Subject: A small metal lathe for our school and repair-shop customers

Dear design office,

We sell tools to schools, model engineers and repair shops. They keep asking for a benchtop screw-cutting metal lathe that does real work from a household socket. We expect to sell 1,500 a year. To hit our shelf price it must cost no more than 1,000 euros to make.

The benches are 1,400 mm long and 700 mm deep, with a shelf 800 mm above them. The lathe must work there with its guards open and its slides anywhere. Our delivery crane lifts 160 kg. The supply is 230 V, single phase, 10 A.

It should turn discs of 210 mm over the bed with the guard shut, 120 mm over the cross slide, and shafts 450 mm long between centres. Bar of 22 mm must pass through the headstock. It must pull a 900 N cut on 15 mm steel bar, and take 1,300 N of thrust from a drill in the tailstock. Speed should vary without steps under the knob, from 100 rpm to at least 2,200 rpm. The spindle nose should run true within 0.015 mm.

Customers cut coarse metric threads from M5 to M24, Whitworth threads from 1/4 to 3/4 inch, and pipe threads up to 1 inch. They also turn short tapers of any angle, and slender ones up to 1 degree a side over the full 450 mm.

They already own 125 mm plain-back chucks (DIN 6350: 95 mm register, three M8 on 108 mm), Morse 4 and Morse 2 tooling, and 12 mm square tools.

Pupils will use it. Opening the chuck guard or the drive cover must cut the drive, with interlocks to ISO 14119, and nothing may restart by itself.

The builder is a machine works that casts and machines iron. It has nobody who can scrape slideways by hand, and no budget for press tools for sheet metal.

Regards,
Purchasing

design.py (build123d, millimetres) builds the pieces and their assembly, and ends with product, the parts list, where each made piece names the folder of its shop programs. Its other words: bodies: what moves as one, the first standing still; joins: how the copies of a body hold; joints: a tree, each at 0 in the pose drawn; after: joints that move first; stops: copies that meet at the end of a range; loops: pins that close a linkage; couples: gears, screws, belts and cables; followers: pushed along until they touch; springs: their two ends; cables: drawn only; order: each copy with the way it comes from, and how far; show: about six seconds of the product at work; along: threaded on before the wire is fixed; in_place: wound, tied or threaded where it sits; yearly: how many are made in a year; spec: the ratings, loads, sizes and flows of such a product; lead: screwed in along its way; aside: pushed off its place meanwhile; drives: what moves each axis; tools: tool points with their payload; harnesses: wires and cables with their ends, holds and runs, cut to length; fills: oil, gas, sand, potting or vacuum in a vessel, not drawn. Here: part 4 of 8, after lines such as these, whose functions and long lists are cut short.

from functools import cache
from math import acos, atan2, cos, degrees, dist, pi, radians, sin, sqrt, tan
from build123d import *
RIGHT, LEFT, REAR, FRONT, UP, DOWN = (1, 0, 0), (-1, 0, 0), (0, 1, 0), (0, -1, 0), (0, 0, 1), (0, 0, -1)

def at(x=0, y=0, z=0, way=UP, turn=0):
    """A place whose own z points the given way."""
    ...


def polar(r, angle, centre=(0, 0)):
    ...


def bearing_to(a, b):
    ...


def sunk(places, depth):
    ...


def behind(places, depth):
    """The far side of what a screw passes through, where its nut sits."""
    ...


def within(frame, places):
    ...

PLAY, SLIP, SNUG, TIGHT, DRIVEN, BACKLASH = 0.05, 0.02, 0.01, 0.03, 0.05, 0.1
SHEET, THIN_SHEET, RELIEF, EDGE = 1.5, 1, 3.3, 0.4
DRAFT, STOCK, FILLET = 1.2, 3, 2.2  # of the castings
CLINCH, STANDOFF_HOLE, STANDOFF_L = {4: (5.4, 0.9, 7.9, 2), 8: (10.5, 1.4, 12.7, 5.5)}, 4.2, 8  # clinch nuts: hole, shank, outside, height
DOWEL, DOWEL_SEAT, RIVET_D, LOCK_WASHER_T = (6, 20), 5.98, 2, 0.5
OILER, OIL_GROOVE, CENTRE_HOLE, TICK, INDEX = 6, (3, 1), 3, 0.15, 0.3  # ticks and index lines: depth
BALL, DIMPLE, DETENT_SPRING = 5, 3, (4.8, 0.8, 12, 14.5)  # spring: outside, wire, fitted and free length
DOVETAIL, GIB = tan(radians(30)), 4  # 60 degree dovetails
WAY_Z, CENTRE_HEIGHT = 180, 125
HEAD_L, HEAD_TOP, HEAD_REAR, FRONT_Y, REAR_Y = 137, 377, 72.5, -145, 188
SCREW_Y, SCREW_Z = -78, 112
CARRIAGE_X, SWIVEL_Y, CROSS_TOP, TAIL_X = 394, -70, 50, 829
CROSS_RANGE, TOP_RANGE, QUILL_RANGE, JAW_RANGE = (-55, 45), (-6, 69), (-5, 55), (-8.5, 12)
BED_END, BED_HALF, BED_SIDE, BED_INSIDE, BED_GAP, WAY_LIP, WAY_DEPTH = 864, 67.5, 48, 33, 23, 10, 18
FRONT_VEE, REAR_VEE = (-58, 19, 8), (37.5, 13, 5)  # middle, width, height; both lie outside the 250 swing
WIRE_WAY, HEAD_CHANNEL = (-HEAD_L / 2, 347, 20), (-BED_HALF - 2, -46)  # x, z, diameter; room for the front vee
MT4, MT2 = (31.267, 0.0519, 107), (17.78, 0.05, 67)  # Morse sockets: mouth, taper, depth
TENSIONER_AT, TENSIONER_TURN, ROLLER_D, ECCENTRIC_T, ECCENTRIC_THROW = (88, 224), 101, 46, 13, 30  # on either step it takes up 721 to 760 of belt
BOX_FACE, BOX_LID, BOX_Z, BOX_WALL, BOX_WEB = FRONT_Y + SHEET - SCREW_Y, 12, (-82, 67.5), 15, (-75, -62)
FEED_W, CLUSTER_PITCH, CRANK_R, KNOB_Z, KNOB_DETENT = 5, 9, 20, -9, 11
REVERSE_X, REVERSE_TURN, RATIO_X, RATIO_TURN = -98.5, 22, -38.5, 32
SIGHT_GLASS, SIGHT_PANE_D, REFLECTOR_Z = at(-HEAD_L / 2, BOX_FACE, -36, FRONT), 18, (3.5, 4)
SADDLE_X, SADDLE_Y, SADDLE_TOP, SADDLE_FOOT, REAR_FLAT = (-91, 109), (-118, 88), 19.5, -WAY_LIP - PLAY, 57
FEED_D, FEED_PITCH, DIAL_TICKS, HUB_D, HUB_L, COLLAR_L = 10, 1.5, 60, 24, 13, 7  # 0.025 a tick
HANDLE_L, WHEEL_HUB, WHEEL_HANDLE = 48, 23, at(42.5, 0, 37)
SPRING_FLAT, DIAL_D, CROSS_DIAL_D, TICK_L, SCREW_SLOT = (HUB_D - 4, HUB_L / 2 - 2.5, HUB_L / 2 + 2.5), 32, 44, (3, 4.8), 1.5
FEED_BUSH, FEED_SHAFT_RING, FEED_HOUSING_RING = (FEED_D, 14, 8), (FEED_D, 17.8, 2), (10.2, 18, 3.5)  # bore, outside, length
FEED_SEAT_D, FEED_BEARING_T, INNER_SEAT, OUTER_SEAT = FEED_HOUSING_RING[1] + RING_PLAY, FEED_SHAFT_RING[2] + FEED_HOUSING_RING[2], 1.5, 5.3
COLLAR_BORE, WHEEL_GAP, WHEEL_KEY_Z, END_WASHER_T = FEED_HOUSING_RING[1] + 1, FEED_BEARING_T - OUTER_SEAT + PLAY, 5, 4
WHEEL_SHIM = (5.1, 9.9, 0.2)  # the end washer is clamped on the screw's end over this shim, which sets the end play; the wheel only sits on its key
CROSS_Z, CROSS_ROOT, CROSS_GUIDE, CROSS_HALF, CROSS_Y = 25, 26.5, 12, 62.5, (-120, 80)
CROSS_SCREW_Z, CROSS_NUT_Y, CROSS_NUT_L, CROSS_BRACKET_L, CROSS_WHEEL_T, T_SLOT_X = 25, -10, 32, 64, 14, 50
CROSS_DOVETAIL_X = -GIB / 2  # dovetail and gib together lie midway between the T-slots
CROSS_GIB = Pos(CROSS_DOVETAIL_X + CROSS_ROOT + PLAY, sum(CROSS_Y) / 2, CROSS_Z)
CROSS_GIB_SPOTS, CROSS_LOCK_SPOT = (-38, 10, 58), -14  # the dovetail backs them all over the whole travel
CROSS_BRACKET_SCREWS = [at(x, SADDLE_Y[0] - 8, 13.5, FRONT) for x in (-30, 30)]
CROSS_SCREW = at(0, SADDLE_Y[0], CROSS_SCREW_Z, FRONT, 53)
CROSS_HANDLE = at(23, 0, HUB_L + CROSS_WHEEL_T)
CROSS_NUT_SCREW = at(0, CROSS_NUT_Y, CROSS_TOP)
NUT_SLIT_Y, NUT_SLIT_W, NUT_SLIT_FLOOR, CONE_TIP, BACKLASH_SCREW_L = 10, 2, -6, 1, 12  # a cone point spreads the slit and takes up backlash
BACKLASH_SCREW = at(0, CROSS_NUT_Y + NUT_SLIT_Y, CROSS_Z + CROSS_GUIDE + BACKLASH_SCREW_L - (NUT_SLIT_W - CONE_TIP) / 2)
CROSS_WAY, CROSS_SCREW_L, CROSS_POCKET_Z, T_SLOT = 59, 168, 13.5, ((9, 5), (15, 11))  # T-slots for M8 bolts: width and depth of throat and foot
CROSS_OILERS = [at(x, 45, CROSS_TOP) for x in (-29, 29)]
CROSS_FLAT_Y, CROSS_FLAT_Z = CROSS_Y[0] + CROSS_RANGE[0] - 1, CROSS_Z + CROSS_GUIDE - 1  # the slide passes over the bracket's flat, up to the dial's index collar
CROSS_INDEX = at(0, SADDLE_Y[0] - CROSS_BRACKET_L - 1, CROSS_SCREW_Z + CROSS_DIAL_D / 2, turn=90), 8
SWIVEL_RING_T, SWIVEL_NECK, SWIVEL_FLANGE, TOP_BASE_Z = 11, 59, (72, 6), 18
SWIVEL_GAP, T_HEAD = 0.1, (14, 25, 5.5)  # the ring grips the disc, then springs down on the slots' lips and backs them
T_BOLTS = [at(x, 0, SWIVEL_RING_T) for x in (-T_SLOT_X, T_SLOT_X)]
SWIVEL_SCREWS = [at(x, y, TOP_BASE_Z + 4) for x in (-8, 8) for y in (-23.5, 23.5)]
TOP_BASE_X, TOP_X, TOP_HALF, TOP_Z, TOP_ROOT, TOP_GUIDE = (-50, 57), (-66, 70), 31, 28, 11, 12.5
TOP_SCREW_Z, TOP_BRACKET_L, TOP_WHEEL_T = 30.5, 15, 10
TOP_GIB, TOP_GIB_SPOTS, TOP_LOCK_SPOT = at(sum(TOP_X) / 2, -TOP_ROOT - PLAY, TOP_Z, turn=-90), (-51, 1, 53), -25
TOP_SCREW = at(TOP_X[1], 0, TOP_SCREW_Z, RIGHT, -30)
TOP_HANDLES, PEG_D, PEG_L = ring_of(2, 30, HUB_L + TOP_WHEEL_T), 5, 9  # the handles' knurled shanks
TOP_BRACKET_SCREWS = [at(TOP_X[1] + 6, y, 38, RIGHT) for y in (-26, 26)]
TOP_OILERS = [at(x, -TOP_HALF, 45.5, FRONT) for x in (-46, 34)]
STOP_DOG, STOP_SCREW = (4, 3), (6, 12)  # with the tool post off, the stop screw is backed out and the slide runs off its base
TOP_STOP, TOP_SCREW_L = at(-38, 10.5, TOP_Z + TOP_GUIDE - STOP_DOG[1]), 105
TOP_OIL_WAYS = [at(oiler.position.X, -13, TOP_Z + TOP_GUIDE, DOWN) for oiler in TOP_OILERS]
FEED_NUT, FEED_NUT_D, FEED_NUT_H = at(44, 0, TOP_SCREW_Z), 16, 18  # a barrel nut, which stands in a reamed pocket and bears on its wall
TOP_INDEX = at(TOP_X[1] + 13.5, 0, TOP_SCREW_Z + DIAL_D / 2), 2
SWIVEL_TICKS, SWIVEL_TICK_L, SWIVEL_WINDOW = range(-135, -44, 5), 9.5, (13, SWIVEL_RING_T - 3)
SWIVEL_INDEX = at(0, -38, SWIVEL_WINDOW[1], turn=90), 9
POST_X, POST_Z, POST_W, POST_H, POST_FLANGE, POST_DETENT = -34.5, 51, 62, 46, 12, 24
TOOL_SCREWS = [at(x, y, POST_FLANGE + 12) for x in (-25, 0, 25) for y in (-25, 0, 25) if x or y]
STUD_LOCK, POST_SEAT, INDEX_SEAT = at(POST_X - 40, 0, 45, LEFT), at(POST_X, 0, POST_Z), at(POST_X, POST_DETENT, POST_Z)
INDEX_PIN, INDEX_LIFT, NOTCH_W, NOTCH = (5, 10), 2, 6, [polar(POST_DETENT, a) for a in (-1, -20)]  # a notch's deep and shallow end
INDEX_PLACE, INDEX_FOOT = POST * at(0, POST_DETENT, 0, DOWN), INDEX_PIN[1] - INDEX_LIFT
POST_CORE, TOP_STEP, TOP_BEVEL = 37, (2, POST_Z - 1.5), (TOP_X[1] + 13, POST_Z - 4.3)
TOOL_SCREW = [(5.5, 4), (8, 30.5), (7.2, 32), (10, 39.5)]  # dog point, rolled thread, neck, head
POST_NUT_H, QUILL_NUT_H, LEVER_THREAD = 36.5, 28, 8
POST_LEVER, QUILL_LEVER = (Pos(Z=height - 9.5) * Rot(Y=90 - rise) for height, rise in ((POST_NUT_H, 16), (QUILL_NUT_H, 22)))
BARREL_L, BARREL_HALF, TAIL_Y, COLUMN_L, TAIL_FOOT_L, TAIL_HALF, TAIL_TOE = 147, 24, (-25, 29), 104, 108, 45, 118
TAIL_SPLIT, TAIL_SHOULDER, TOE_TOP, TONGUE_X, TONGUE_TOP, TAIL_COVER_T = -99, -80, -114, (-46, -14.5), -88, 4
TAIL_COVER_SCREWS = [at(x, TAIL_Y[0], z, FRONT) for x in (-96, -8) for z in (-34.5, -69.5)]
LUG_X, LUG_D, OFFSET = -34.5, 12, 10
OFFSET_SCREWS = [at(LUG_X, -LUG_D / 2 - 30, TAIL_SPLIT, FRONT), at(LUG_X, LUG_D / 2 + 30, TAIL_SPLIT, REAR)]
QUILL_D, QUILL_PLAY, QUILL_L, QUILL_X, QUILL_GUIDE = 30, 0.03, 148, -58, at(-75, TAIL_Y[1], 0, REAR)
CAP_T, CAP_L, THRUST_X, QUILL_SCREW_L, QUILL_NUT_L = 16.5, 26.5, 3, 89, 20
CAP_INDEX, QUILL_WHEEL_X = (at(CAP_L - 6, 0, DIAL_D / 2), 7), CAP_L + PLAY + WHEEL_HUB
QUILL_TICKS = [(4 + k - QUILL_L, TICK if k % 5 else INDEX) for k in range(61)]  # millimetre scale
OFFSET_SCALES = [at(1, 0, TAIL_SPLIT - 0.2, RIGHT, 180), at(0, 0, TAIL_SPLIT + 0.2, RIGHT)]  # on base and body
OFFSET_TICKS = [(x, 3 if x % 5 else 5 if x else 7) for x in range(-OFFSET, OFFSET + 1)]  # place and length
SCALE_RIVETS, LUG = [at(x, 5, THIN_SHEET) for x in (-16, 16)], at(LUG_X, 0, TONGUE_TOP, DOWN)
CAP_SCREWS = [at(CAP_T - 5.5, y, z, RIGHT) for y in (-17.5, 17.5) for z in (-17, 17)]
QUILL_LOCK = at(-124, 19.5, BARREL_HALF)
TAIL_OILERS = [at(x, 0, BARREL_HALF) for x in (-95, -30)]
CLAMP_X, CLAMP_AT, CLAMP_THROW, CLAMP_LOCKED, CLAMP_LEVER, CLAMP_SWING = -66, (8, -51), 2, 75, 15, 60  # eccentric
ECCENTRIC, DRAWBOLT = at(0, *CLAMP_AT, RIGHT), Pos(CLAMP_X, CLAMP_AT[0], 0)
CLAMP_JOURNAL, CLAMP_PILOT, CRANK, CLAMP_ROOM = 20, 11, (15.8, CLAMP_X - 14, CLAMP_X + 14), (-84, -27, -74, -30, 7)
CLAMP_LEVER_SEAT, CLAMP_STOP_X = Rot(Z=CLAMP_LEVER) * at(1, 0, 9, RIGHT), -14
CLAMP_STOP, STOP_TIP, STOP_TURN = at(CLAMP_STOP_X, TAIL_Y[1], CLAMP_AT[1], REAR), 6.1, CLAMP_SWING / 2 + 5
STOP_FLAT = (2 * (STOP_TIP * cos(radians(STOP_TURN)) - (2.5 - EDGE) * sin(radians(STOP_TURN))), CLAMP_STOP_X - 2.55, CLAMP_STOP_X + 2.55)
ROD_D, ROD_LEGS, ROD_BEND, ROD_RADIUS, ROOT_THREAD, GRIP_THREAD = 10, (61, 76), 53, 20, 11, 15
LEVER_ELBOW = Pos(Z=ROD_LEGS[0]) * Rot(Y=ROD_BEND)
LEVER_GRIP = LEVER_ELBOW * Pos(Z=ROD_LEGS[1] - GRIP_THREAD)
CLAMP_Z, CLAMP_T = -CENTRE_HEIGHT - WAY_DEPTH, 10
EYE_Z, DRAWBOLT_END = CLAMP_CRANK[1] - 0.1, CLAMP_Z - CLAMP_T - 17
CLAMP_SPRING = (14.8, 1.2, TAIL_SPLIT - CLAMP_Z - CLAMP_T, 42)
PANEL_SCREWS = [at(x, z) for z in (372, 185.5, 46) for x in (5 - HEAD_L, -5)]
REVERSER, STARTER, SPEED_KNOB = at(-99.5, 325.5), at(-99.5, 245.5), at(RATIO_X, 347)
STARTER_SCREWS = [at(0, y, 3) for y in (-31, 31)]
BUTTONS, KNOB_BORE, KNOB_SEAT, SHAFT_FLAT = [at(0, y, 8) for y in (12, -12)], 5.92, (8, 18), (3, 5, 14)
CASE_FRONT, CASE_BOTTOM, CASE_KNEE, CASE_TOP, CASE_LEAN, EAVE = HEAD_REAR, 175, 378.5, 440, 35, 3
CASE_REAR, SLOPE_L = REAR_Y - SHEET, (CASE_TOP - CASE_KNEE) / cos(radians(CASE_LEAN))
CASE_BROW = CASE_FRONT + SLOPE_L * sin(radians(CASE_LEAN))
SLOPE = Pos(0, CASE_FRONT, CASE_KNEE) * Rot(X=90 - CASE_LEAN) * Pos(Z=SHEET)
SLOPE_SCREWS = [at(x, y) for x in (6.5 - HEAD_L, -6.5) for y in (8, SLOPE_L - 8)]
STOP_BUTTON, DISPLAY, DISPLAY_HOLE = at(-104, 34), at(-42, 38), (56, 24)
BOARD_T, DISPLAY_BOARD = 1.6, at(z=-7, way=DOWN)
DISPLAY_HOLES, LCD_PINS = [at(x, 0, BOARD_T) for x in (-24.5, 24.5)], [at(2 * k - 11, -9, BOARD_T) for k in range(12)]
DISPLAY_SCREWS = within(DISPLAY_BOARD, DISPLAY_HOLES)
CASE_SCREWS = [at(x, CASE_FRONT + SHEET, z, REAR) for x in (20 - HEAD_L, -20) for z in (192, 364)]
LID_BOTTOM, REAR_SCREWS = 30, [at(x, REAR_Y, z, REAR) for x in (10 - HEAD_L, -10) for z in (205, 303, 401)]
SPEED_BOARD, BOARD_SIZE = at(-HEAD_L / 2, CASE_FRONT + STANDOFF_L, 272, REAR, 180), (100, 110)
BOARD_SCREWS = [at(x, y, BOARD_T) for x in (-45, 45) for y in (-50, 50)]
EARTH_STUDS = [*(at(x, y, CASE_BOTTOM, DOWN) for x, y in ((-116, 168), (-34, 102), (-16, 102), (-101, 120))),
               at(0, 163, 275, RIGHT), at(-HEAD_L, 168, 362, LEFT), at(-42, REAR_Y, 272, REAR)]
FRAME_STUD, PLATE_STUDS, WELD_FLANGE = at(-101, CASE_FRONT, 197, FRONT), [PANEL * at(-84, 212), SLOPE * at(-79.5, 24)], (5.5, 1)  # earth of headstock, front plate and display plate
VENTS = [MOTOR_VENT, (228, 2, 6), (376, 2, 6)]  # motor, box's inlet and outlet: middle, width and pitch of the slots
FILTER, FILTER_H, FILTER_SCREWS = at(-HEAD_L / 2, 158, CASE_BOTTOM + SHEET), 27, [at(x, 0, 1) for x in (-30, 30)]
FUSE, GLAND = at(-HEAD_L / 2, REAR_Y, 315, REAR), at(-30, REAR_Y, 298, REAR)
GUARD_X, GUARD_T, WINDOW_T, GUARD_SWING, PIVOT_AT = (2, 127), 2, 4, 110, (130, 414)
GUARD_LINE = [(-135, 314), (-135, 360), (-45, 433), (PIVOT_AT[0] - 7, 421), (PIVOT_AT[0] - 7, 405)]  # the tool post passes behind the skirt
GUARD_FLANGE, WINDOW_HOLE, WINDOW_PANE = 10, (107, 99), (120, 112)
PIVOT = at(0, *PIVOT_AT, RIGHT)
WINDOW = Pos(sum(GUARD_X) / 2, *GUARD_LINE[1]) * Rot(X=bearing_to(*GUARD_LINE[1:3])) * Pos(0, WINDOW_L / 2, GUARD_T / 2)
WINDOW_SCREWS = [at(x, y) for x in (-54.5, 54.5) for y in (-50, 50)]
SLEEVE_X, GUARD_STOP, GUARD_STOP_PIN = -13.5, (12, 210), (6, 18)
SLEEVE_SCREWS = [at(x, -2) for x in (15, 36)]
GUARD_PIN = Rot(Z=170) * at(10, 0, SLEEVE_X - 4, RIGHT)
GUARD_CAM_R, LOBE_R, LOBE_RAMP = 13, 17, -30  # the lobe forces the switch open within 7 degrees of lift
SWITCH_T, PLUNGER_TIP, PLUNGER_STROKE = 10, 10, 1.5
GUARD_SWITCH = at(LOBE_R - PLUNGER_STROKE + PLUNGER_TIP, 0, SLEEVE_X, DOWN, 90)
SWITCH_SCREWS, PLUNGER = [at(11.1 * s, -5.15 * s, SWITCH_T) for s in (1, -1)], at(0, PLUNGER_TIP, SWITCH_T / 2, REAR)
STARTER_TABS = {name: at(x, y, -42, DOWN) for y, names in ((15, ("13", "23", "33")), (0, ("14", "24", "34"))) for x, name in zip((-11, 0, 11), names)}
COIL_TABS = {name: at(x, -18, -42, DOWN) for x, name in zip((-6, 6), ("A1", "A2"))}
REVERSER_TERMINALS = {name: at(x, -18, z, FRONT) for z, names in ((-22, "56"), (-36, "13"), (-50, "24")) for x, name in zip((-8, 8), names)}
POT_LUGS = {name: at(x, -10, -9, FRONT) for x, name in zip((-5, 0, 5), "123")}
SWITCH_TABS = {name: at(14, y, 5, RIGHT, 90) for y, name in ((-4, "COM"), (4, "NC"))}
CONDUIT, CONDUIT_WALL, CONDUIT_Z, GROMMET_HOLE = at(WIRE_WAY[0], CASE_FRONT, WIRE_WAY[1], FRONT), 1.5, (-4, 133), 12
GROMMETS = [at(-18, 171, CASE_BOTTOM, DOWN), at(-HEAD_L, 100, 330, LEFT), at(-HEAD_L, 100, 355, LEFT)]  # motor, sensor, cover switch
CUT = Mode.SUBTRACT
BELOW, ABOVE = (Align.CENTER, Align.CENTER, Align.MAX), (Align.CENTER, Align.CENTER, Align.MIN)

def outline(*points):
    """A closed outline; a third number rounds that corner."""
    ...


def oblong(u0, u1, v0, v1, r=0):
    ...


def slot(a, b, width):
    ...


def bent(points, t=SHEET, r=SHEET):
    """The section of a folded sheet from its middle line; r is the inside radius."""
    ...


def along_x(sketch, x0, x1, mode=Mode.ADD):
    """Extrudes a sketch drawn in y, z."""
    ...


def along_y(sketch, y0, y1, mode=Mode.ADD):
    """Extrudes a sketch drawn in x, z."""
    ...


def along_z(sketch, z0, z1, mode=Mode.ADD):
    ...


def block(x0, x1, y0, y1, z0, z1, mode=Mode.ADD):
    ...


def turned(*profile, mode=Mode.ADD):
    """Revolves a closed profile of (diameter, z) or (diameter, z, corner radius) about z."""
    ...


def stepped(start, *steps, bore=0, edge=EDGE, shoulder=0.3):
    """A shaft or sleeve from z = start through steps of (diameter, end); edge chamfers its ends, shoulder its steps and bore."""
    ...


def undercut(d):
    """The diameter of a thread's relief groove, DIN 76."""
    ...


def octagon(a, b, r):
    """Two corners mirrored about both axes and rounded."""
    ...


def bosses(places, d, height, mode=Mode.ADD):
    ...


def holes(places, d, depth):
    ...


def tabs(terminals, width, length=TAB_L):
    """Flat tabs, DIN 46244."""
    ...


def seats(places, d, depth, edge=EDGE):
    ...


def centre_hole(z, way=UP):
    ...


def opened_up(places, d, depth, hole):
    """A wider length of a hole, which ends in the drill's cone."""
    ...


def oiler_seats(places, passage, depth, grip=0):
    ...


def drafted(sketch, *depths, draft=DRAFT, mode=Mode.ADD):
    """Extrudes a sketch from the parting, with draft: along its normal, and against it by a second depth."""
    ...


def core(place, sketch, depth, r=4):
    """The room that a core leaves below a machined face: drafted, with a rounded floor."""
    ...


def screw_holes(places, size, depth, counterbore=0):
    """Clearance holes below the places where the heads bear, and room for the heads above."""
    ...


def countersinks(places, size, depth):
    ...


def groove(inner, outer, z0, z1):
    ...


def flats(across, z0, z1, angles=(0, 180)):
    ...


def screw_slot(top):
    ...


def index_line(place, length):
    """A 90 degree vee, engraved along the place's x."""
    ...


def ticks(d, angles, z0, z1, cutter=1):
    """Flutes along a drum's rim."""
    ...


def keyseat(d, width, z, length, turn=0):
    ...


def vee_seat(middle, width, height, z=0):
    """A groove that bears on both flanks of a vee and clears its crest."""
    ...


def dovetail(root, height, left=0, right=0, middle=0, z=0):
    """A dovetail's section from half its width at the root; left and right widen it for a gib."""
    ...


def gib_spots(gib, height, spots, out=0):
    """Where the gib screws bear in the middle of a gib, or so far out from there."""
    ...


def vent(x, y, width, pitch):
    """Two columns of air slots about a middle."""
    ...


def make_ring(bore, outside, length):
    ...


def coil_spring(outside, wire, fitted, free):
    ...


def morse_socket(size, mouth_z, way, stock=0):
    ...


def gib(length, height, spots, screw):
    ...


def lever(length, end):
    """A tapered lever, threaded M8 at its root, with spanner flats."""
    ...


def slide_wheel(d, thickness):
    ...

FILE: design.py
def make_cross_wheel():
    with BuildPart() as p:
        slide_wheel(63, CROSS_WHEEL_T)
        holes([CROSS_HANDLE], 6, CROSS_WHEEL_T)
    return p.part


def make_top_wheel():
    with BuildPart() as p:
        slide_wheel(45, TOP_WHEEL_T)
        holes(TOP_HANDLES, PEG_D, TOP_WHEEL_T)
    return p.part


@cache
def make_handle():
    with BuildPart() as p:
        turned((8, 0.2), (12, 0.2), (14, HANDLE_L, 0.8), (10.5, HANDLE_L), (10.5, HANDLE_L - 5), (8, HANDLE_L - 5))
    return p.part


@cache
def make_handle_screw():
    with BuildPart() as p:
        stepped(-10, (6, -2), (undercut(6), 0), (7.9, HANDLE_L - 4.9), (10, HANDLE_L - 0.5), edge=(0.6, EDGE), shoulder=0)
        screw_slot(HANDLE_L - 0.5)
        centre_hole(-10, DOWN)
    return p.part


@cache
def make_top_handle():
    with BuildPart() as p:
        turned((0, -PEG_L), (PEG_D - 1, -PEG_L), (PEG_D + DRIVEN, 0.5 - PEG_L), (PEG_D + DRIVEN, 0), (6, 0), (6, 8), (8.5, 29, 2), (0, 29))
    return p.part


def dial(d):
    stepped(0.1, (d, HUB_L - 0.1), bore=HUB_D)
    groove(d - 0.8, d + 1, 7.5, 8.5)
    for step, length in zip((1, 5), TICK_L):
        ticks(d, range(0, 360, 360 * step // DIAL_TICKS), 0, length)


@cache
def make_dial():
    with BuildPart() as p:
        dial(DIAL_D)
    return p.part


def make_cross_dial():
    with BuildPart() as p:
        dial(CROSS_DIAL_D)
    return p.part


@cache
def make_dial_spring():
    """An arched leaf between a flat on the hub and the dial's bore."""
    t, half, slope = 0.3, 5.5, radians(25)
    foot = -t / 2 * cos(slope)
    with BuildPart() as p:
        along_z(bent([(foot, -half), (foot - half * tan(slope), 0), (foot, half)], t, 7), -2.4, 2.4)
    return p.part


def slide_screw(length, bracket, wheel):
    end = bracket + WHEEL_GAP + HUB_L + wheel - END_WASHER_T - WHEEL_SHIM[2]
    stepped(-length, (FEED_D, -COLLAR_L - 3), (undercut(FEED_D), -COLLAR_L), (16, INNER_SEAT - FEED_BEARING_T), (FEED_D - SLIP, end), edge=(1, EDGE))
    keyseat(FEED_D, 3, bracket + WHEEL_GAP + WHEEL_KEY_Z, 8)
    seats([at(z=end)], 5, 11)
    centre_hole(-length, DOWN)


def bearing_floors(screw, bracket):
    """Where the inner and the outer thrust bearing sit in a bracket of that length."""
    return [screw * at(z=INNER_SEAT, way=DOWN), screw * at(z=bracket - OUTER_SEAT)]


def bracket_bore(screw, bracket):
    holes(sunk([screw], -bracket), FEED_BUSH[1], bracket)
    bosses(bearing_floors(screw, bracket), FEED_SEAT_D, FEED_BEARING_T, CUT)


def make_feed_bush():
    bore, outside, length = FEED_BUSH
    return make_ring(bore, outside + TIGHT, length)

# ======== Cross slide
def make_cross_slide():
    with BuildPart() as p:
        block(-CROSS_HALF, CROSS_HALF, *CROSS_Y, CROSS_Z, CROSS_TOP)
        chamfer(p.edges().filter_by(Axis.Z), 1.5)
        along_y(dovetail(CROSS_ROOT, CROSS_GUIDE, right=GIB + PLAY, middle=CROSS_DOVETAIL_X, z=CROSS_Z), *CROSS_Y, CUT)
        with Locations((-T_SLOT_X, 0, CROSS_TOP), (T_SLOT_X, 0, CROSS_TOP)):
            for (width, depth), top in zip(T_SLOT, (0, -T_SLOT[0][1])):
                block(-width / 2, width / 2, *CROSS_Y, -depth, top, CUT)
        oiler_seats(CROSS_OILERS, 2.5, 14)
        holes([at(0, SWIVEL_Y, CROSS_TOP)], 12, 6)
        holes([at(0, CROSS_NUT_Y, CROSS_Z + CROSS_GUIDE, DOWN)], 12, 4)
        countersinks([CROSS_NUT_SCREW], 5, 10)
        holes(sunk([BACKLASH_SCREW], -2), 5, BACKLASH_SCREW_L + 2)
        holes(gib_spots(CROSS_GIB, CROSS_GUIDE, (*CROSS_GIB_SPOTS, CROSS_LOCK_SPOT), 35), 5, 35)
        screw_holes(gib_spots(CROSS_GIB, CROSS_GUIDE, [CROSS_LOCK_SPOT], 35), 5, 16)
    return p.part


def make_cross_gib():
    with BuildPart() as p:
        gib(CROSS_Y[1] - CROSS_Y[0], CROSS_GUIDE, (*CROSS_GIB_SPOTS, CROSS_LOCK_SPOT), 5)
    return p.part


def make_cross_nut(slit=True):
    top = CROSS_Z + CROSS_GUIDE - CROSS_SCREW_Z
    with BuildPart() as p:
        block(-9, 9, -CROSS_NUT_L / 2, CROSS_NUT_L / 2, NUT_SLIT_FLOOR - 2, top)
        bosses([at(z=top)], 12 - SLIP, 3)
        holes([at(0, CROSS_NUT_L / 2, way=REAR)], FEED_D, CROSS_NUT_L)
        holes([at(z=top + 3)], 5, top + 3)
        if slit:
            block(-9, 9, NUT_SLIT_Y - NUT_SLIT_W / 2, NUT_SLIT_Y + NUT_SLIT_W / 2, NUT_SLIT_FLOOR, top, CUT)
    return p.part


def make_cross_screw():
    with BuildPart() as p:
        slide_screw(CROSS_SCREW_L, CROSS_BRACKET_L, CROSS_WHEEL_T)
    return p.part


def make_cross_bracket():
    back = SADDLE_Y[0]
    with BuildPart() as p:
        with BuildSketch(Plane.XZ.offset(-back)) as flange:
            add(oblong(-38, 38, 2, 24, 2))
            with Locations((0, CROSS_SCREW_Z)):
                Circle(CROSS_DIAL_D / 2)
            fillet(flange.vertices().filter_by(lambda v: abs(v.Y - 24) < 0.01 and abs(v.X) < CROSS_DIAL_D / 2), 4.5)
        extrude(amount=8)
        bosses([at(0, back - 8, CROSS_SCREW_Z, FRONT)], CROSS_DIAL_D, CROSS_BRACKET_L - 8)
        block(-CROSS_HALF, CROSS_HALF, CROSS_FLAT_Y, back, CROSS_FLAT_Z, CROSS_TOP, CUT)
        bracket_bore(CROSS_SCREW, CROSS_BRACKET_L)
        screw_holes(CROSS_BRACKET_SCREWS, 6, 8)
        index_line(*CROSS_INDEX)
    return p.part


# ======== Top slide and tool post
def make_swivel_ring():
    with BuildPart() as p:
        along_z(octagon((60, 15), (49, 42), 4), SWIVEL_GAP, SWIVEL_RING_T)
        holes([at(z=SWIVEL_RING_T)], SWIVEL_NECK + 0.5, SWIVEL_RING_T)
        holes([at(way=DOWN)], SWIVEL_FLANGE[0] + 0.5, SWIVEL_FLANGE[1])
        screw_holes(T_BOLTS, 8, SWIVEL_RING_T)
        block(-SWIVEL_WINDOW[0], SWIVEL_WINDOW[0], -42, 0, SWIVEL_WINDOW[1], SWIVEL_RING_T, CUT)  # window onto the scale
        index_line(*SWIVEL_INDEX)
    return p.part


def make_swivel_disc():
    with BuildPart() as p:
        stepped(-5, (12 - PLAY, 0), SWIVEL_FLANGE, (SWIVEL_NECK, TOP_BASE_Z))
        holes(SWIVEL_SCREWS, 5, 16)
        ticks(SWIVEL_NECK, SWIVEL_TICKS, TOP_BASE_Z - SWIVEL_TICK_L, TOP_BASE_Z, 2)
    return p.part


@cache
def make_t_bolt():
    (width, length, height), lips = T_HEAD, -SWIVEL_RING_T - T_SLOT[0][1]
    with BuildPart() as p:
        stepped(lips - 1, (8, 6.3), edge=0.7)
        along_z(oblong(-width / 2, width / 2, -length / 2, length / 2, 1), lips - height, lips)
    return p.part


def stop_slot():
    x, y, _ = TOP_STOP.position
    return slot((x + TOP_RANGE[0], y), (x + TOP_RANGE[1], y), STOP_DOG[0] + 0.1)


def make_top_slide_base():
    with BuildPart() as p:
        block(*TOP_BASE_X, -TOP_HALF, TOP_HALF, TOP_BASE_Z, TOP_Z)
        chamfer(p.edges().filter_by(Axis.Z), 1.5)
        along_x(dovetail(TOP_ROOT, TOP_GUIDE - 0.5, z=TOP_Z), *TOP_BASE_X)
        holes([TOP_SCREW], 11, 125)
        bosses(sunk([FEED_NUT], FEED_NUT_H / 2), FEED_NUT_D, POST_Z, CUT)
        screw_holes(SWIVEL_SCREWS, 5, 4, 6)
        along_z(stop_slot(), TOP_STOP.position.Z - 0.5, POST_Z, CUT)
    return p.part


def make_feed_nut(tapped=True):
    with BuildPart() as p:
        stepped(-FEED_NUT_H / 2, (FEED_NUT_D - SLIP, FEED_NUT_H / 2), edge=0.8)
        if tapped:
            holes([at(FEED_NUT_D / 2, way=RIGHT)], FEED_D, FEED_NUT_D)
    return p.part


def make_top_slide():
    with BuildPart() as p:
        along_y(outline((TOP_X[0], TOP_Z), (TOP_X[1], TOP_Z), (TOP_X[1], TOP_STEP[1]), TOP_STEP, polar(2 * (POST_Z - TOP_STEP[1]), 150, TOP_STEP), (TOP_X[0], POST_Z)), -TOP_HALF, TOP_HALF)
        chamfer(p.edges().filter_by(Axis.Z).group_by(Axis.X)[0], 1.5)
        along_x(dovetail(TOP_ROOT, TOP_GUIDE, left=GIB + PLAY, z=TOP_Z), *TOP_X, CUT)
        holes(gib_spots(TOP_GIB, TOP_GUIDE, (*TOP_GIB_SPOTS, TOP_LOCK_SPOT), 20), 4, 20)
        holes([POST_SEAT], 10, 11)
        holes([STUD_LOCK], 3, 40)
        screw_holes([STUD_LOCK], 3, 20)
        holes([INDEX_SEAT], INDEX_PIN[0] + 0.1, INDEX_FOOT + DETENT_SPRING[2])
        holes(sunk([TOP_STOP], -14), STOP_SCREW[0], 14)
        holes(TOP_BRACKET_SCREWS, 4, 19)
        oiler_seats(TOP_OILERS, 2.5, 20)
        holes(TOP_OIL_WAYS, 2, 5)
    return p.part


def make_top_gib():
    with BuildPart() as p:
        gib(TOP_X[1] - TOP_X[0], TOP_GUIDE, (*TOP_GIB_SPOTS, TOP_LOCK_SPOT), 4)
    return p.part


def make_top_screw():
    with BuildPart() as p:
        slide_screw(TOP_SCREW_L, TOP_BRACKET_L, TOP_WHEEL_T)
    return p.part


def make_top_bracket():
    x, (face, _), top, foot = TOP_X[1], TOP_BEVEL, TOP_STEP[1], TOP_Z + 1
    with BuildPart() as p:
        with BuildSketch(Plane.YZ.offset(x)) as section:
            add(oblong(-TOP_HALF, TOP_HALF, foot, top))
            with Locations((0, TOP_SCREW_Z)):
                Circle(12)
            fillet(section.vertices().filter_by(lambda v: abs(v.Y - foot) < 0.01 and abs(v.X) < 13), 3.5)
        extrude(amount=face - x)
        along_y(outline(TOP_BEVEL, (face, top + 1), polar(7, 150, TOP_BEVEL)), -TOP_HALF, TOP_HALF, CUT)  # the bevel ends above the collar
        bosses(sunk([TOP_SCREW], x - face), DIAL_D, x + TOP_BRACKET_L - face)
        bracket_bore(TOP_SCREW, TOP_BRACKET_L)
        screw_holes(TOP_BRACKET_SCREWS, 4, 6, 8)
        index_line(*TOP_INDEX)
    return p.part


def index_notch():
    """Its wall holds the post against the cut; its ramp lets it turn the other way."""
    deep, shallow = NOTCH
    run = dist(deep, shallow)
    with BuildPart() as p:
        bosses([at()], NOTCH_W, INDEX_LIFT)
        with BuildSketch(Plane.XY.offset(INDEX_LIFT)):
            Circle(NOTCH_W / 2)
        extrude(amount=dist((0, INDEX_LIFT), (run, 0)), dir=Vector(run, 0, -INDEX_LIFT).normalized())
        along_y(outline((0, 0), (run, 0), (0, INDEX_LIFT)), -NOTCH_W / 2, NOTCH_W / 2)
    return at(*deep, turn=bearing_to(deep, shallow)) * p.part


def make_tool_post():
    half = POST_W / 2
    with BuildPart() as p:
        for z in (0, POST_H - POST_FLANGE):
            block(-half, half, -half, half, z, z + POST_FLANGE)
        chamfer(p.edges().filter_by(Axis.Z), 1)
        Box(POST_CORE, POST_CORE, POST_H, align=ABOVE)  # a 12 x 12 shank on the lower flange is at centre height
        holes([at(z=POST_H)], 12, POST_H)
        holes(sunk(TOOL_SCREWS, -25), 8, 25)
        with PolarLocations(0, 4):
            add(index_notch(), mode=CUT)
    return p.part


@cache
def make_tool_screw():
    with BuildPart() as p:
        stepped(0, *TOOL_SCREW, edge=0.8, shoulder=0)
        flats(8, TOOL_SCREW[2][1], TOOL_SCREW[3][1], range(0, 360, 90))
    return p.part


def make_post_stud():
    with BuildPart() as p:
        stepped(-10, (10, -2), (undercut(10), 0), (12 - PLAY, POST_H - 4), (undercut(10), POST_H - 1), (10, POST_H + 20), edge=1)
        centre_hole(POST_H + 20)
    return p.part


def make_post_washer():
    with BuildPart() as p:
        stepped(0, (24, 4), bore=10.5)
    return p.part


def clamp_nut(height, thread, seat):
    turned((0, 0), (21, 0), (21, height - 16, 20), (13, height, 1), (0, height))
    seats([at(way=DOWN)], thread, height - 13.5)
    holes(sunk([seat], -12), 8, 16)


def make_post_nut():
    with BuildPart() as p:
        clamp_nut(POST_NUT_H, 10, POST_LEVER)
    return p.part


@cache
def make_clamp_lever():
    with BuildPart() as p:
        lever(70, 14)
    return p.part


# ======== Tailstock
def offset_slots():
    """Room for the lug and the drawbolt when the body is set over."""
    return slot((LUG_X, -OFFSET), (LUG_X, OFFSET), LUG_D + 0.1), slot((CLAMP_X, CLAMP_AT[0] - OFFSET), (CLAMP_X, CLAMP_AT[0] + OFFSET), 16)


def make_tailstock_base():
    foot = -CENTRE_HEIGHT
    with BuildPart() as p:
        along_y(outline((-TAIL_TOE, foot), (1, foot), (1, TAIL_SPLIT), (-TAIL_FOOT_L, TAIL_SPLIT), (-TAIL_TOE, TOE_TOP)), -TAIL_HALF, TAIL_HALF)
        block(TONGUE_X[0] + SLIP, TONGUE_X[1] - SLIP, -TAIL_HALF, TAIL_HALF, TAIL_SPLIT, TONGUE_TOP)
        along_x(vee_seat(*REAR_VEE, foot), -TAIL_TOE, 1, CUT)
        block(-TAIL_TOE, 1, -BED_GAP, TAIL_HALF, foot, foot + 1, CUT)
        for room, floor in zip(offset_slots(), (TAIL_SPLIT - 8, foot)):
            along_z(room, floor, TONGUE_TOP, CUT)
        holes(OFFSET_SCREWS, 8, 30)
        opened_up(sunk(OFFSET_SCREWS, -10), 14, 10 + OFFSET, 8)
        holes(within(OFFSET_SCALES[0], SCALE_RIVETS), RIVET_D, 7)
    return p.part


def offset_scale_blank():
    with BuildPart() as p:
        along_z(outline((-20, 0), (20, 0), (20, 10, 2), (-20, 10, 2)), 0, THIN_SHEET)
        holes(SCALE_RIVETS, RIVET_D + 0.2, THIN_SHEET)
    return p.part


@cache
def make_offset_scale():
    with BuildPart() as p:
        add(offset_scale_blank())
        for x, length in OFFSET_TICKS:
            block(x - TICK / 2, x + TICK / 2, 0, length, THIN_SHEET - INDEX, THIN_SHEET, CUT)
    return p.part


def tailstock_casting():
    """Parted at its rear face; that face, the shoulders, the barrel's underside and the clamp's chamber stay as cast."""
    (front, rear), s, fall = TAIL_Y, STOCK + 1, tan(radians(DRAFT))
    toe, shoulder, half, column = TAIL_HALF + STOCK, TAIL_SHOULDER + 0.9, BARREL_HALF + s, -COLUMN_L - 1
    with BuildPart() as p:
        drafted(Plane.XZ.offset(-rear) * outline((s, TAIL_SPLIT - s), (s, half), (-BARREL_L - s, half), (-BARREL_L - s, -half), (column, -half, FILLET), (column, shoulder, FILLET),
                                                 (-TAIL_FOOT_L - s, shoulder), (-TAIL_FOOT_L - s, TAIL_SPLIT - s)), toe + rear, toe - rear)
        for wall, edge in ((front - STOCK, -toe), (rear, toe)):
            along_x(outline((wall, shoulder - abs(wall - rear) * fall, FILLET), (edge, shoulder - abs(edge - rear) * fall), (edge, 2 * half), (wall, 2 * half)), -2 * BARREL_L, 2 * s, CUT)
        add(core(at(0, front, 0, FRONT), oblong(*CLAMP_ROOM), rear - front - 6), mode=CUT)
    return p.part


def make_tailstock_body():
    front, rear = TAIL_Y
    with BuildPart() as p:
        along_x(outline((front, -BARREL_HALF), (front + TAIL_COVER_T, -BARREL_HALF), (front + TAIL_COVER_T, TAIL_SHOULDER + 1), (TAIL_HALF - 2, TAIL_SHOULDER + 1), (rear, 0),
                        (rear, BARREL_HALF, 2), (front, BARREL_HALF, 2)), -BARREL_L, 0)
        along_z(oblong(-TAIL_FOOT_L, 0, -TAIL_HALF, TAIL_HALF, 1.5), TAIL_SPLIT, TAIL_SHOULDER + 1)
        add(tailstock_casting(), mode=Mode.INTERSECT)
        block(*TONGUE_X, -TAIL_HALF, TAIL_HALF, TAIL_SPLIT, TONGUE_TOP + 1, CUT)
        holes([at(way=RIGHT)], QUILL_D, BARREL_L)
        # Bores of the bed clamp
        holes([ECCENTRIC], CLAMP_JOURNAL, 35)
        holes([ECCENTRIC], CLAMP_PILOT, 99)
        holes([DRAWBOLT * at(z=TAIL_SPLIT, way=DOWN)], 26, 32)
        holes([CLAMP_STOP], 5, 15)
        holes([LUG], LUG_D - TIGHT, 20)
        holes([QUILL_GUIDE], 8, 16)
        holes([QUILL_LOCK], 8.5, BARREL_HALF)
        opened_up(behind([QUILL_LOCK], BARREL_HALF + 30), 14, 32, 8.5)
        holes(TAIL_COVER_SCREWS, 5, 14)
        holes(CAP_SCREWS, 5, 24)
        oiler_seats(TAIL_OILERS, 2.5, 10)
        holes(within(OFFSET_SCALES[1], SCALE_RIVETS), RIVET_D, 7)
    return p.part


def make_tailstock_cover():
    with BuildPart() as p:
        along_y(oblong(-COLUMN_L, 0, TAIL_SHOULDER + 1, -BARREL_HALF - 1, 1), TAIL_Y[0], TAIL_Y[0] + TAIL_COVER_T)
        countersinks(TAIL_COVER_SCREWS, 5, TAIL_COVER_T)
    return p.part


def quill_slot():
    guide = QUILL_GUIDE.position.X - QUILL_X
    return slot((0, guide - QUILL_RANGE[1]), (0, guide - QUILL_RANGE[0]), 5.6)


def make_quill():
    with BuildPart() as p:
        stepped(-QUILL_L, (QUILL_D - QUILL_PLAY, 0), bore=14, edge=1)
        turned(*morse_socket(MT2, -QUILL_L, 1), mode=CUT)  # Morse 2
        seats([at()], 18, QUILL_NUT_L + 1)
        along_x(quill_slot(), QUILL_D / 2 - 3, QUILL_D, CUT)
        with BuildSketch(Plane.YZ):
            for z, depth in QUILL_TICKS:
                add(outline((QUILL_D / 2 - depth, z), (QUILL_D / 2, z - depth), (QUILL_D / 2, z + depth)))
        extrude(amount=QUILL_D, both=True, mode=CUT)
    return p.part


def make_quill_nut():
    with BuildPart() as p:
        stepped(-QUILL_NUT_L, (18 + DRIVEN, 0), bore=FEED_D)
    return p.part


def make_quill_guide():
    with BuildPart() as p:
        stepped(-16.5, (5.5, -13.5), (8, 7), edge=(EDGE, 0.8), shoulder=0.8)
        screw_slot(7)
    return p.part


def make_quill_screw():
    with BuildPart() as p:
        stepped(-QUILL_SCREW_L, (FEED_D, THRUST_X - 7), (undercut(FEED_D), THRUST_X - 4), (20, THRUST_X), (12 + SNUG, THRUST_X + 4), (12 - PLAY, QUILL_WHEEL_X), (undercut(8), QUILL_WHEEL_X + 1.5),
                (8, QUILL_WHEEL_X + 10), edge=(1, 0.8))
        keyseat(12, 4, QUILL_WHEEL_X - WHEEL_HUB / 2, 14)
        centre_hole(-QUILL_SCREW_L, DOWN)
        centre_hole(QUILL_WHEEL_X + 10)
    return p.part


def make_tailstock_cap():
    with BuildPart() as p:
        along_x(oblong(TAIL_Y[0], -TAIL_Y[0], -BARREL_HALF, BARREL_HALF, 2), 0, CAP_T)
        chamfer(p.edges().group_by(Axis.X)[0], 0.6)
        bosses([at(way=RIGHT)], DIAL_D, CAP_L)
        seats([at(way=LEFT)], 26 - SNUG, THRUST_X + 9)  # 51101 seat
        holes([at(way=LEFT)], 12, CAP_L)
        screw_holes(CAP_SCREWS, 5, CAP_T, 6)
        index_line(*CAP_INDEX)
    return p.part


def make_quill_clamp():
    with BuildPart() as p:
        stepped(-BARREL_HALF - 18, (13.9, -BARREL_HALF - 1), (8, 12), edge=(EDGE, 0.8))
        holes([at(10, -QUILL_LOCK.position.Y, -BARREL_HALF, RIGHT)], QUILL_D, 20)
    return p.part


def make_quill_clamp_nut():
    with BuildPart() as p:
        clamp_nut(QUILL_NUT_H, 8, QUILL_LEVER)
    return p.part


def make_clamp_eccentric():
    d, start, end = CRANK
    with BuildPart() as p:
        stepped(end, (CLAMP_JOURNAL - PLAY, 0.1), (24, 23), edge=(0, 1))
        bosses([at(*polar(CLAMP_THROW, CLAMP_LOCKED), start)], d, end - start)
        stepped(-97, (CLAMP_PILOT - PLAY, start), edge=(1, 0))
        flats(*STOP_FLAT, [CLAMP_SWING - STOP_TURN])  # the stop screw's tip meets the floor of this groove
        holes(sunk([CLAMP_LEVER_SEAT], -12), 10, 17)
    return p.part


def make_tailstock_lever():
    with BuildPart() as p:
        with BuildLine():
            FilletPolyline((0, 0, 0), LEVER_ELBOW.position, (LEVER_GRIP * Pos(Z=GRIP_THREAD)).position, radius=ROD_RADIUS)
        with BuildSketch():
            Circle(ROD_D / 2)
        sweep()
    return p.part


def make_lever_grip():
    with BuildPart() as p:
        turned((0, 0), (13, 0), (17, 5), (17, 42, 1), (0, 42))
        seats([at(way=DOWN)], 10, GRIP_THREAD + 5)
    return p.part


def drawbolt_eye():
    return slot((-CLAMP_THROW, EYE_Z), (CLAMP_THROW, EYE_Z), CRANK[0] + 0.2)


def make_drawbolt():
    with BuildPart() as p:
        stepped(DRAWBOLT_END, (12, EYE_Z - 15), (25, EYE_Z + 15), edge=1)
        along_x(drawbolt_eye(), -13, 13, CUT)
        centre_hole(DRAWBOLT_END, DOWN)
    return p.part


def make_drawbolt_bush():
    with BuildPart() as p:
        stepped(0, (26 + 2 * TIGHT, 20), bore=12.1)
    return p.part


def make_clamp_spring():
    return coil_spring(*CLAMP_SPRING)


def clamp_slot():
    return slot((0, CLAMP_AT[0] - OFFSET), (0, CLAMP_AT[0] + OFFSET), 12.2)


def make_clamp_plate():
    with BuildPart() as p:
        block(-22, 22, 2 - BED_INSIDE, BED_INSIDE - 2, -CLAMP_T, 0)
        block(-22, 22, 0.5 - BED_GAP, BED_GAP - 0.5, 0, CLAMP_T)
        along_z(clamp_slot(), -CLAMP_T, CLAMP_T, CUT)
    return p.part


# ======== Chuck guard
def make_chuck_guard():
    w, h = WINDOW_HOLE[0] / 2, WINDOW_HOLE[1] / 2
    with BuildPart() as p:
        along_x(bent(GUARD_LINE, GUARD_T, GUARD_T), *GUARD_X)
        extrude(WINDOW * oblong(-w, w, -h, h, 9), GUARD_T + 0.5, both=True, mode=CUT)
        screw_holes(within(WINDOW, WINDOW_SCREWS), 3, GUARD_T)
    return p.part


@cache
def make_guard_flange():
    """One runs unbroken under each edge of the guard; it is welded from outside and dressed flush."""
    lip, *folds, heel = GUARD_LINE
    with BuildPart() as p:
        along_x(outline(lip, *((*fold, 1.5 * GUARD_T) for fold in folds), heel), 0, GUARD_T)
        along_x(bent(GUARD_LINE, 2 * GUARD_FLANGE - GUARD_T, GUARD_T), 0, GUARD_T, Mode.INTERSECT)
        along_x(bent(GUARD_LINE, GUARD_T, GUARD_T), 0, GUARD_T, CUT)
    return p.part


def make_guard_window():
    w, h = WINDOW_PANE[0] / 2, WINDOW_PANE[1] / 2
    with BuildPart() as p:
        along_z(oblong(-w, w, -h, h, 3), -WINDOW_T, 0)
        screw_holes(WINDOW_SCREWS, 3, WINDOW_T)
    return p.part


def make_guard_shaft():
    with BuildPart() as p:
        stepped(SLEEVE_X - 9, (12 - PLAY, 0.1), (14, GUARD_X[1]))
        block(-8, -6, -7, 7, GUARD_X[0] - 1, GUARD_X[1], CUT)
        holes([GUARD_PIN], 4 - TIGHT, 20)
    return p.part


def make_guard_sleeve():
    with BuildPart() as p:
        along_z(outline((-16, -16, 8), (42, -16, 3), (42, 16, 3), (-16, 16, 15)), SLEEVE_X, -SHEET)
        holes([at()], 12, 14)
        holes(SLEEVE_SCREWS, 4, 14)
        holes([at(*polar(*GUARD_STOP))], GUARD_STOP_PIN[0] - TIGHT, 14)
        holes(within(GUARD_SWITCH, SWITCH_SCREWS), 3, 22)
    return p.part


def lobed_outline():
    flank = degrees(acos(GUARD_CAM_R / LOBE_R))
    crest = LOBE_RAMP + flank
    with BuildSketch() as sketch:
        with BuildLine():
            lobe = CenterArc((0, 0), LOBE_R, crest, GUARD_SWING)
            heel = CenterArc((0, 0), GUARD_CAM_R, crest + GUARD_SWING + flank, 360 - GUARD_SWING - 2 * flank)
            Line(lobe @ 1, heel @ 0)
            Line(heel @ 1, lobe @ 0)
        make_face()
    return sketch.sketch


def make_guard_cam():
    radius, start = GUARD_STOP
    with BuildPart() as p:
        with BuildSketch(Plane.XY.offset(SLEEVE_X - 8)):
            add(lobed_outline())
            SlotArc(CenterArc((0, 0), radius, start, GUARD_SWING, mode=Mode.PRIVATE), GUARD_STOP_PIN[0] + 0.1, mode=CUT)
        extrude(amount=7.9)
        holes([at(z=SLEEVE_X)], 12, 8)
        holes(sunk([GUARD_PIN], -4), 4, 2 * LOBE_R)
    return p.part


def make_limit_switch():
    with BuildPart() as p:
        along_z(oblong(-14, 14, -8, 8, 2), 0, SWITCH_T)
        holes([PLUNGER], 3.1, 9)
        holes(SWITCH_SCREWS, 3.1, SWITCH_T)
        tabs(SWITCH_TABS, 4.8)
    return p.part


@cache
def make_switch_plunger():
    with BuildPart() as p:
        turned((0, -7), (3, -7), (3, 0, 1.2), (0, 0))
    return p.part


# ======== Panels and electrics
def make_front_plate():
    with BuildPart() as p:
        along_z(oblong(-HEAD_L, 0, SCREW_Z + BOX_Z[0], HEAD_TOP, 1), -SHEET, 0)
        screw_holes(PANEL_SCREWS + within(STARTER, STARTER_SCREWS), 4, 5)
        holes([at(x, SCREW_Z + KNOB_Z) for x in (REVERSE_X, RATIO_X)], 32, SHEET)
        holes([at(SIGHT_GLASS.position.X, SCREW_Z + SIGHT_GLASS.position.Z)], 30, SHEET)
        holes([REVERSER], 16.2, SHEET)
        holes([SPEED_KNOB], 10.2, SHEET)
        along_z(STARTER * oblong(-17, 17, -23.5, 23.5, 1), -SHEET, 0, CUT)
    return p.part


def make_starter():
    with BuildPart() as p:
        along_z(outline((20, -26, 5), (20, 26, 5), (0, 40, 8), (-20, 26, 5), (-20, -26, 5), (0, -40, 8)), 0, 3)
        along_z(oblong(-16.5, 16.5, -23, 23, 2), -42, 0)
        for button in BUTTONS:
            along_z(Pos(Y=button.position.Y) * oblong(-15.5, 15.5, -11.5, 11.5, 4), 3, 10)
            along_z(Pos(Y=button.position.Y) * oblong(-13.05, 13.05, -9.55, 9.55, 3), 5, 10, CUT)
        screw_holes(STARTER_SCREWS, 4, 3)
        tabs(STARTER_TABS | COIL_TABS, 6.3)
    return p.part


def make_starter_button():
    with BuildPart() as p:
        along_z(oblong(-13, 13, -9.5, 9.5, 3), 0, 9)
        fillet(p.edges().group_by(Axis.Z)[-1], 1.5)
    return p.part


def make_reversing_switch():
    with BuildPart() as p:
        along_z(oblong(-18, 18, -18, 18, 5), -58, -SHEET)
        bosses([at(z=-SHEET)], 16, SHEET + 4)
        holes([at(z=4)], 6 + PLAY, 20)
        holes(REVERSER_TERMINALS.values(), 4, 8)
    return p.part


def make_reversing_plate():
    with BuildPart() as p:
        along_z(oblong(-15, 15, -15, 15, 2), 0, 5)
        chamfer(p.edges().group_by(Axis.Z)[-1], 0.8)
        holes([at(z=5)], 16, 5)
    return p.part


def make_reversing_knob():
    with BuildPart() as p:
        turned((0, 5.3), (18, 5.3), (17, 11, 1), (0, 11))
        along_z(outline((-3.5, -15, 2), (3.5, -15, 2), (3.5, 5), (0, 10, 1), (-3.5, 5)), 6, 21)
        holes([at(way=DOWN)], 6 - SLIP, SHAFT_FLAT[2])
        block(SHAFT_FLAT[0] / 2, 3, -3, 3, 6, SHAFT_FLAT[2])
    return p.part


def make_reversing_switch_shaft():
    with BuildPart() as p:
        stepped(-16, (6, SHAFT_FLAT[2]))
        flats(*SHAFT_FLAT, [0])
    return p.part


def make_potentiometer_shaft():
    with BuildPart() as p:
        stepped(-12, (6, 16))
        ticks(6, range(0, 360, 20), KNOB_SEAT[0], 16)  # 18 teeth
    return p.part

def make_potentiometer():
    with BuildPart() as p:
        stepped(-16, (24, -SHEET), (10, 7))
        holes([at(z=7)], 6 + PLAY, 19)
        tabs(POT_LUGS, 2.8)
    return p.part


def make_speed_knob(mouth=KNOB_BORE, floor=KNOB_BORE):
    with BuildPart() as p:
        turned((23.5, 1), (27, 1), (26.8, 4), (24.5, 5, 1), (23, 20, 5), (0, 20), (0, KNOB_SEAT[1]), (floor, KNOB_SEAT[1]), (mouth, KNOB_SEAT[0]), (8, KNOB_SEAT[0]), (8.2, 17.6, 0.8), (18.6, 17.6, 3), (21, 4))
        block(-0.5, 0.5, 3, 12, 19.5, 21, CUT)  # pointer
    return p.part


def make_electrics_box():
    m, lap, left = SHEET / 2, SHEET + 0.1, -HEAD_L
    knee, brow = CASE_KNEE - m * tan(radians(CASE_LEAN / 2)), CASE_BROW + m * tan(radians(45 - CASE_LEAN / 2))
    with BuildPart() as p:
        # The sides, with returns for the rear cover, fold back from the front
        along_z(bent([(left + 15.5, CASE_REAR - m), (left + m, CASE_REAR - m), (left + m, CASE_FRONT + m), (-m, CASE_FRONT + m), (-m, CASE_REAR - m), (-15.5, CASE_REAR - m)]), CASE_BOTTOM, CASE_TOP)
        block(left, 0, CASE_FRONT, CASE_FRONT + 3.2, CASE_BOTTOM, CASE_BOTTOM + 3.5, CUT)
        for z in (CASE_BOTTOM, CASE_TOP - lap):
            block(left, 0, CASE_REAR - 3.2, CASE_REAR, z, z + lap, CUT)
        along_x(outline((CASE_FRONT, CASE_KNEE - 2), (CASE_FRONT + 3.2, CASE_KNEE - 2), (CASE_FRONT + 3.2, CASE_KNEE + 3.2 / tan(radians(CASE_LEAN))), (CASE_BROW, CASE_TOP), (CASE_FRONT, CASE_TOP)), left, 0, CUT)
        # So do the floor, the sloping face and the roof, whose eave sheds swarf behind the rear cover
        along_x(bent([(CASE_REAR - 3.2, CASE_BOTTOM + m), (CASE_FRONT + m, CASE_BOTTOM + m), (CASE_FRONT + m, CASE_KNEE - 1)]), left + 3.2, -3.2)
        block(left + lap, -lap, CASE_FRONT + RELIEF, CASE_REAR - 0.1, CASE_BOTTOM, CASE_BOTTOM + SHEET)
        along_x(bent([(CASE_FRONT + m, CASE_KNEE - 1.5), (CASE_FRONT + m, knee), (brow, CASE_TOP - m), (REAR_Y + EAVE, CASE_TOP - m)]), left + lap, -lap)
        screw_holes(CASE_SCREWS, 5, SHEET)
        holes([CONDUIT], WIRE_WAY[2] + 0.5, SHEET)
        holes(GROMMETS, GROMMET_HOLE, SHEET)
        holes(REAR_SCREWS + within(SLOPE, SLOPE_SCREWS), CLINCH[4][0], 2 * SHEET)
        extrude(SLOPE * oblong(left + 12, -12, 15, 60, 3), 4, both=True, mode=CUT)
        holes(within(SPEED_BOARD, BOARD_SCREWS), STANDOFF_HOLE, 10)
        screw_holes(within(FILTER, FILTER_SCREWS) + within(PIVOT, SLEEVE_SCREWS), 4, 3)
        holes(EARTH_STUDS[:-1], 4, SHEET)
        screw_holes([FRAME_STUD], 4, SHEET)
        holes([PIVOT], 12.5, SHEET)
        holes([at(left, *TENSIONER_AT, LEFT)], CLINCH[8][0], SHEET)
    return p.part


def make_rear_cover():
    with BuildPart() as p:
        with BuildSketch(Plane.XZ.offset(-REAR_Y)):
            add(oblong(-HEAD_L, 0, LID_BOTTOM, CASE_TOP - SHEET - 0.1, 2))
            for sizes in VENTS:
                add(vent(-HEAD_L / 2, *sizes), mode=CUT)
        extrude(amount=SHEET)
        screw_holes(REAR_SCREWS, 4, SHEET)
        holes([FUSE], 12.2, SHEET)
        holes([GLAND], 16.2, SHEET)
        holes(EARTH_STUDS[-1:], 4, SHEET)
    return p.part


def make_display_plate():
    with BuildPart() as p:
        with BuildSketch():
            add(oblong(-HEAD_L, 0, 1, SLOPE_L - 1, 2))
            with Locations(DISPLAY):
                Rectangle(*DISPLAY_HOLE, mode=CUT)
        extrude(amount=-SHEET)
        screw_holes(SLOPE_SCREWS, 4, SHEET)
        holes([STOP_BUTTON], 22.5, SHEET)  # IEC 60947 22 device
    return p.part


def make_display_bezel():
    w, h = DISPLAY_HOLE[0] / 2, DISPLAY_HOLE[1] / 2
    with BuildPart() as barb:
        along_x(outline((h, -5), (h + 0.5, -SHEET - 0.5), (h + 0.5, -SHEET), (h, -SHEET)), -5, 5)
    with BuildPart() as p:
        along_z(oblong(-w - 3, w + 3, -h - 3, h + 3, 1.5), 0, 2.5)
        block(-w, w, -h, h, -7, 0)
        with PolarLocations(0, 2):
            add(barb.part)
        block(0.5 - w, w - 0.5, 0.5 - h, h - 0.5, 1, 2.5, CUT)
        block(-21, 21, -10, 10, -7, 1, CUT)
        holes(DISPLAY_SCREWS, 3, 8.6)
    return p.part


def make_display_mask():
    w, h = DISPLAY_HOLE[0] / 2 - 0.5, DISPLAY_HOLE[1] / 2 - 0.5
    with BuildPart() as p:
        block(-w, w, -h, h, 1, 2)
        block(-18, 18, -6, 6, 1, 2, CUT)
    return p.part


def make_display_glass():
    with BuildPart() as p:
        block(-21, 21, -10, 10, -2, 1)
        bosses(sunk(within(DISPLAY_BOARD, LCD_PINS), 7), 0.6, 8.5)
    return p.part


def make_display_board():
    with BuildPart() as p:
        Box(56, 28, BOARD_T, align=ABOVE)
        holes(DISPLAY_HOLES, 3.2, BOARD_T)
        holes(LCD_PINS, 0.8, BOARD_T)
    return p.part
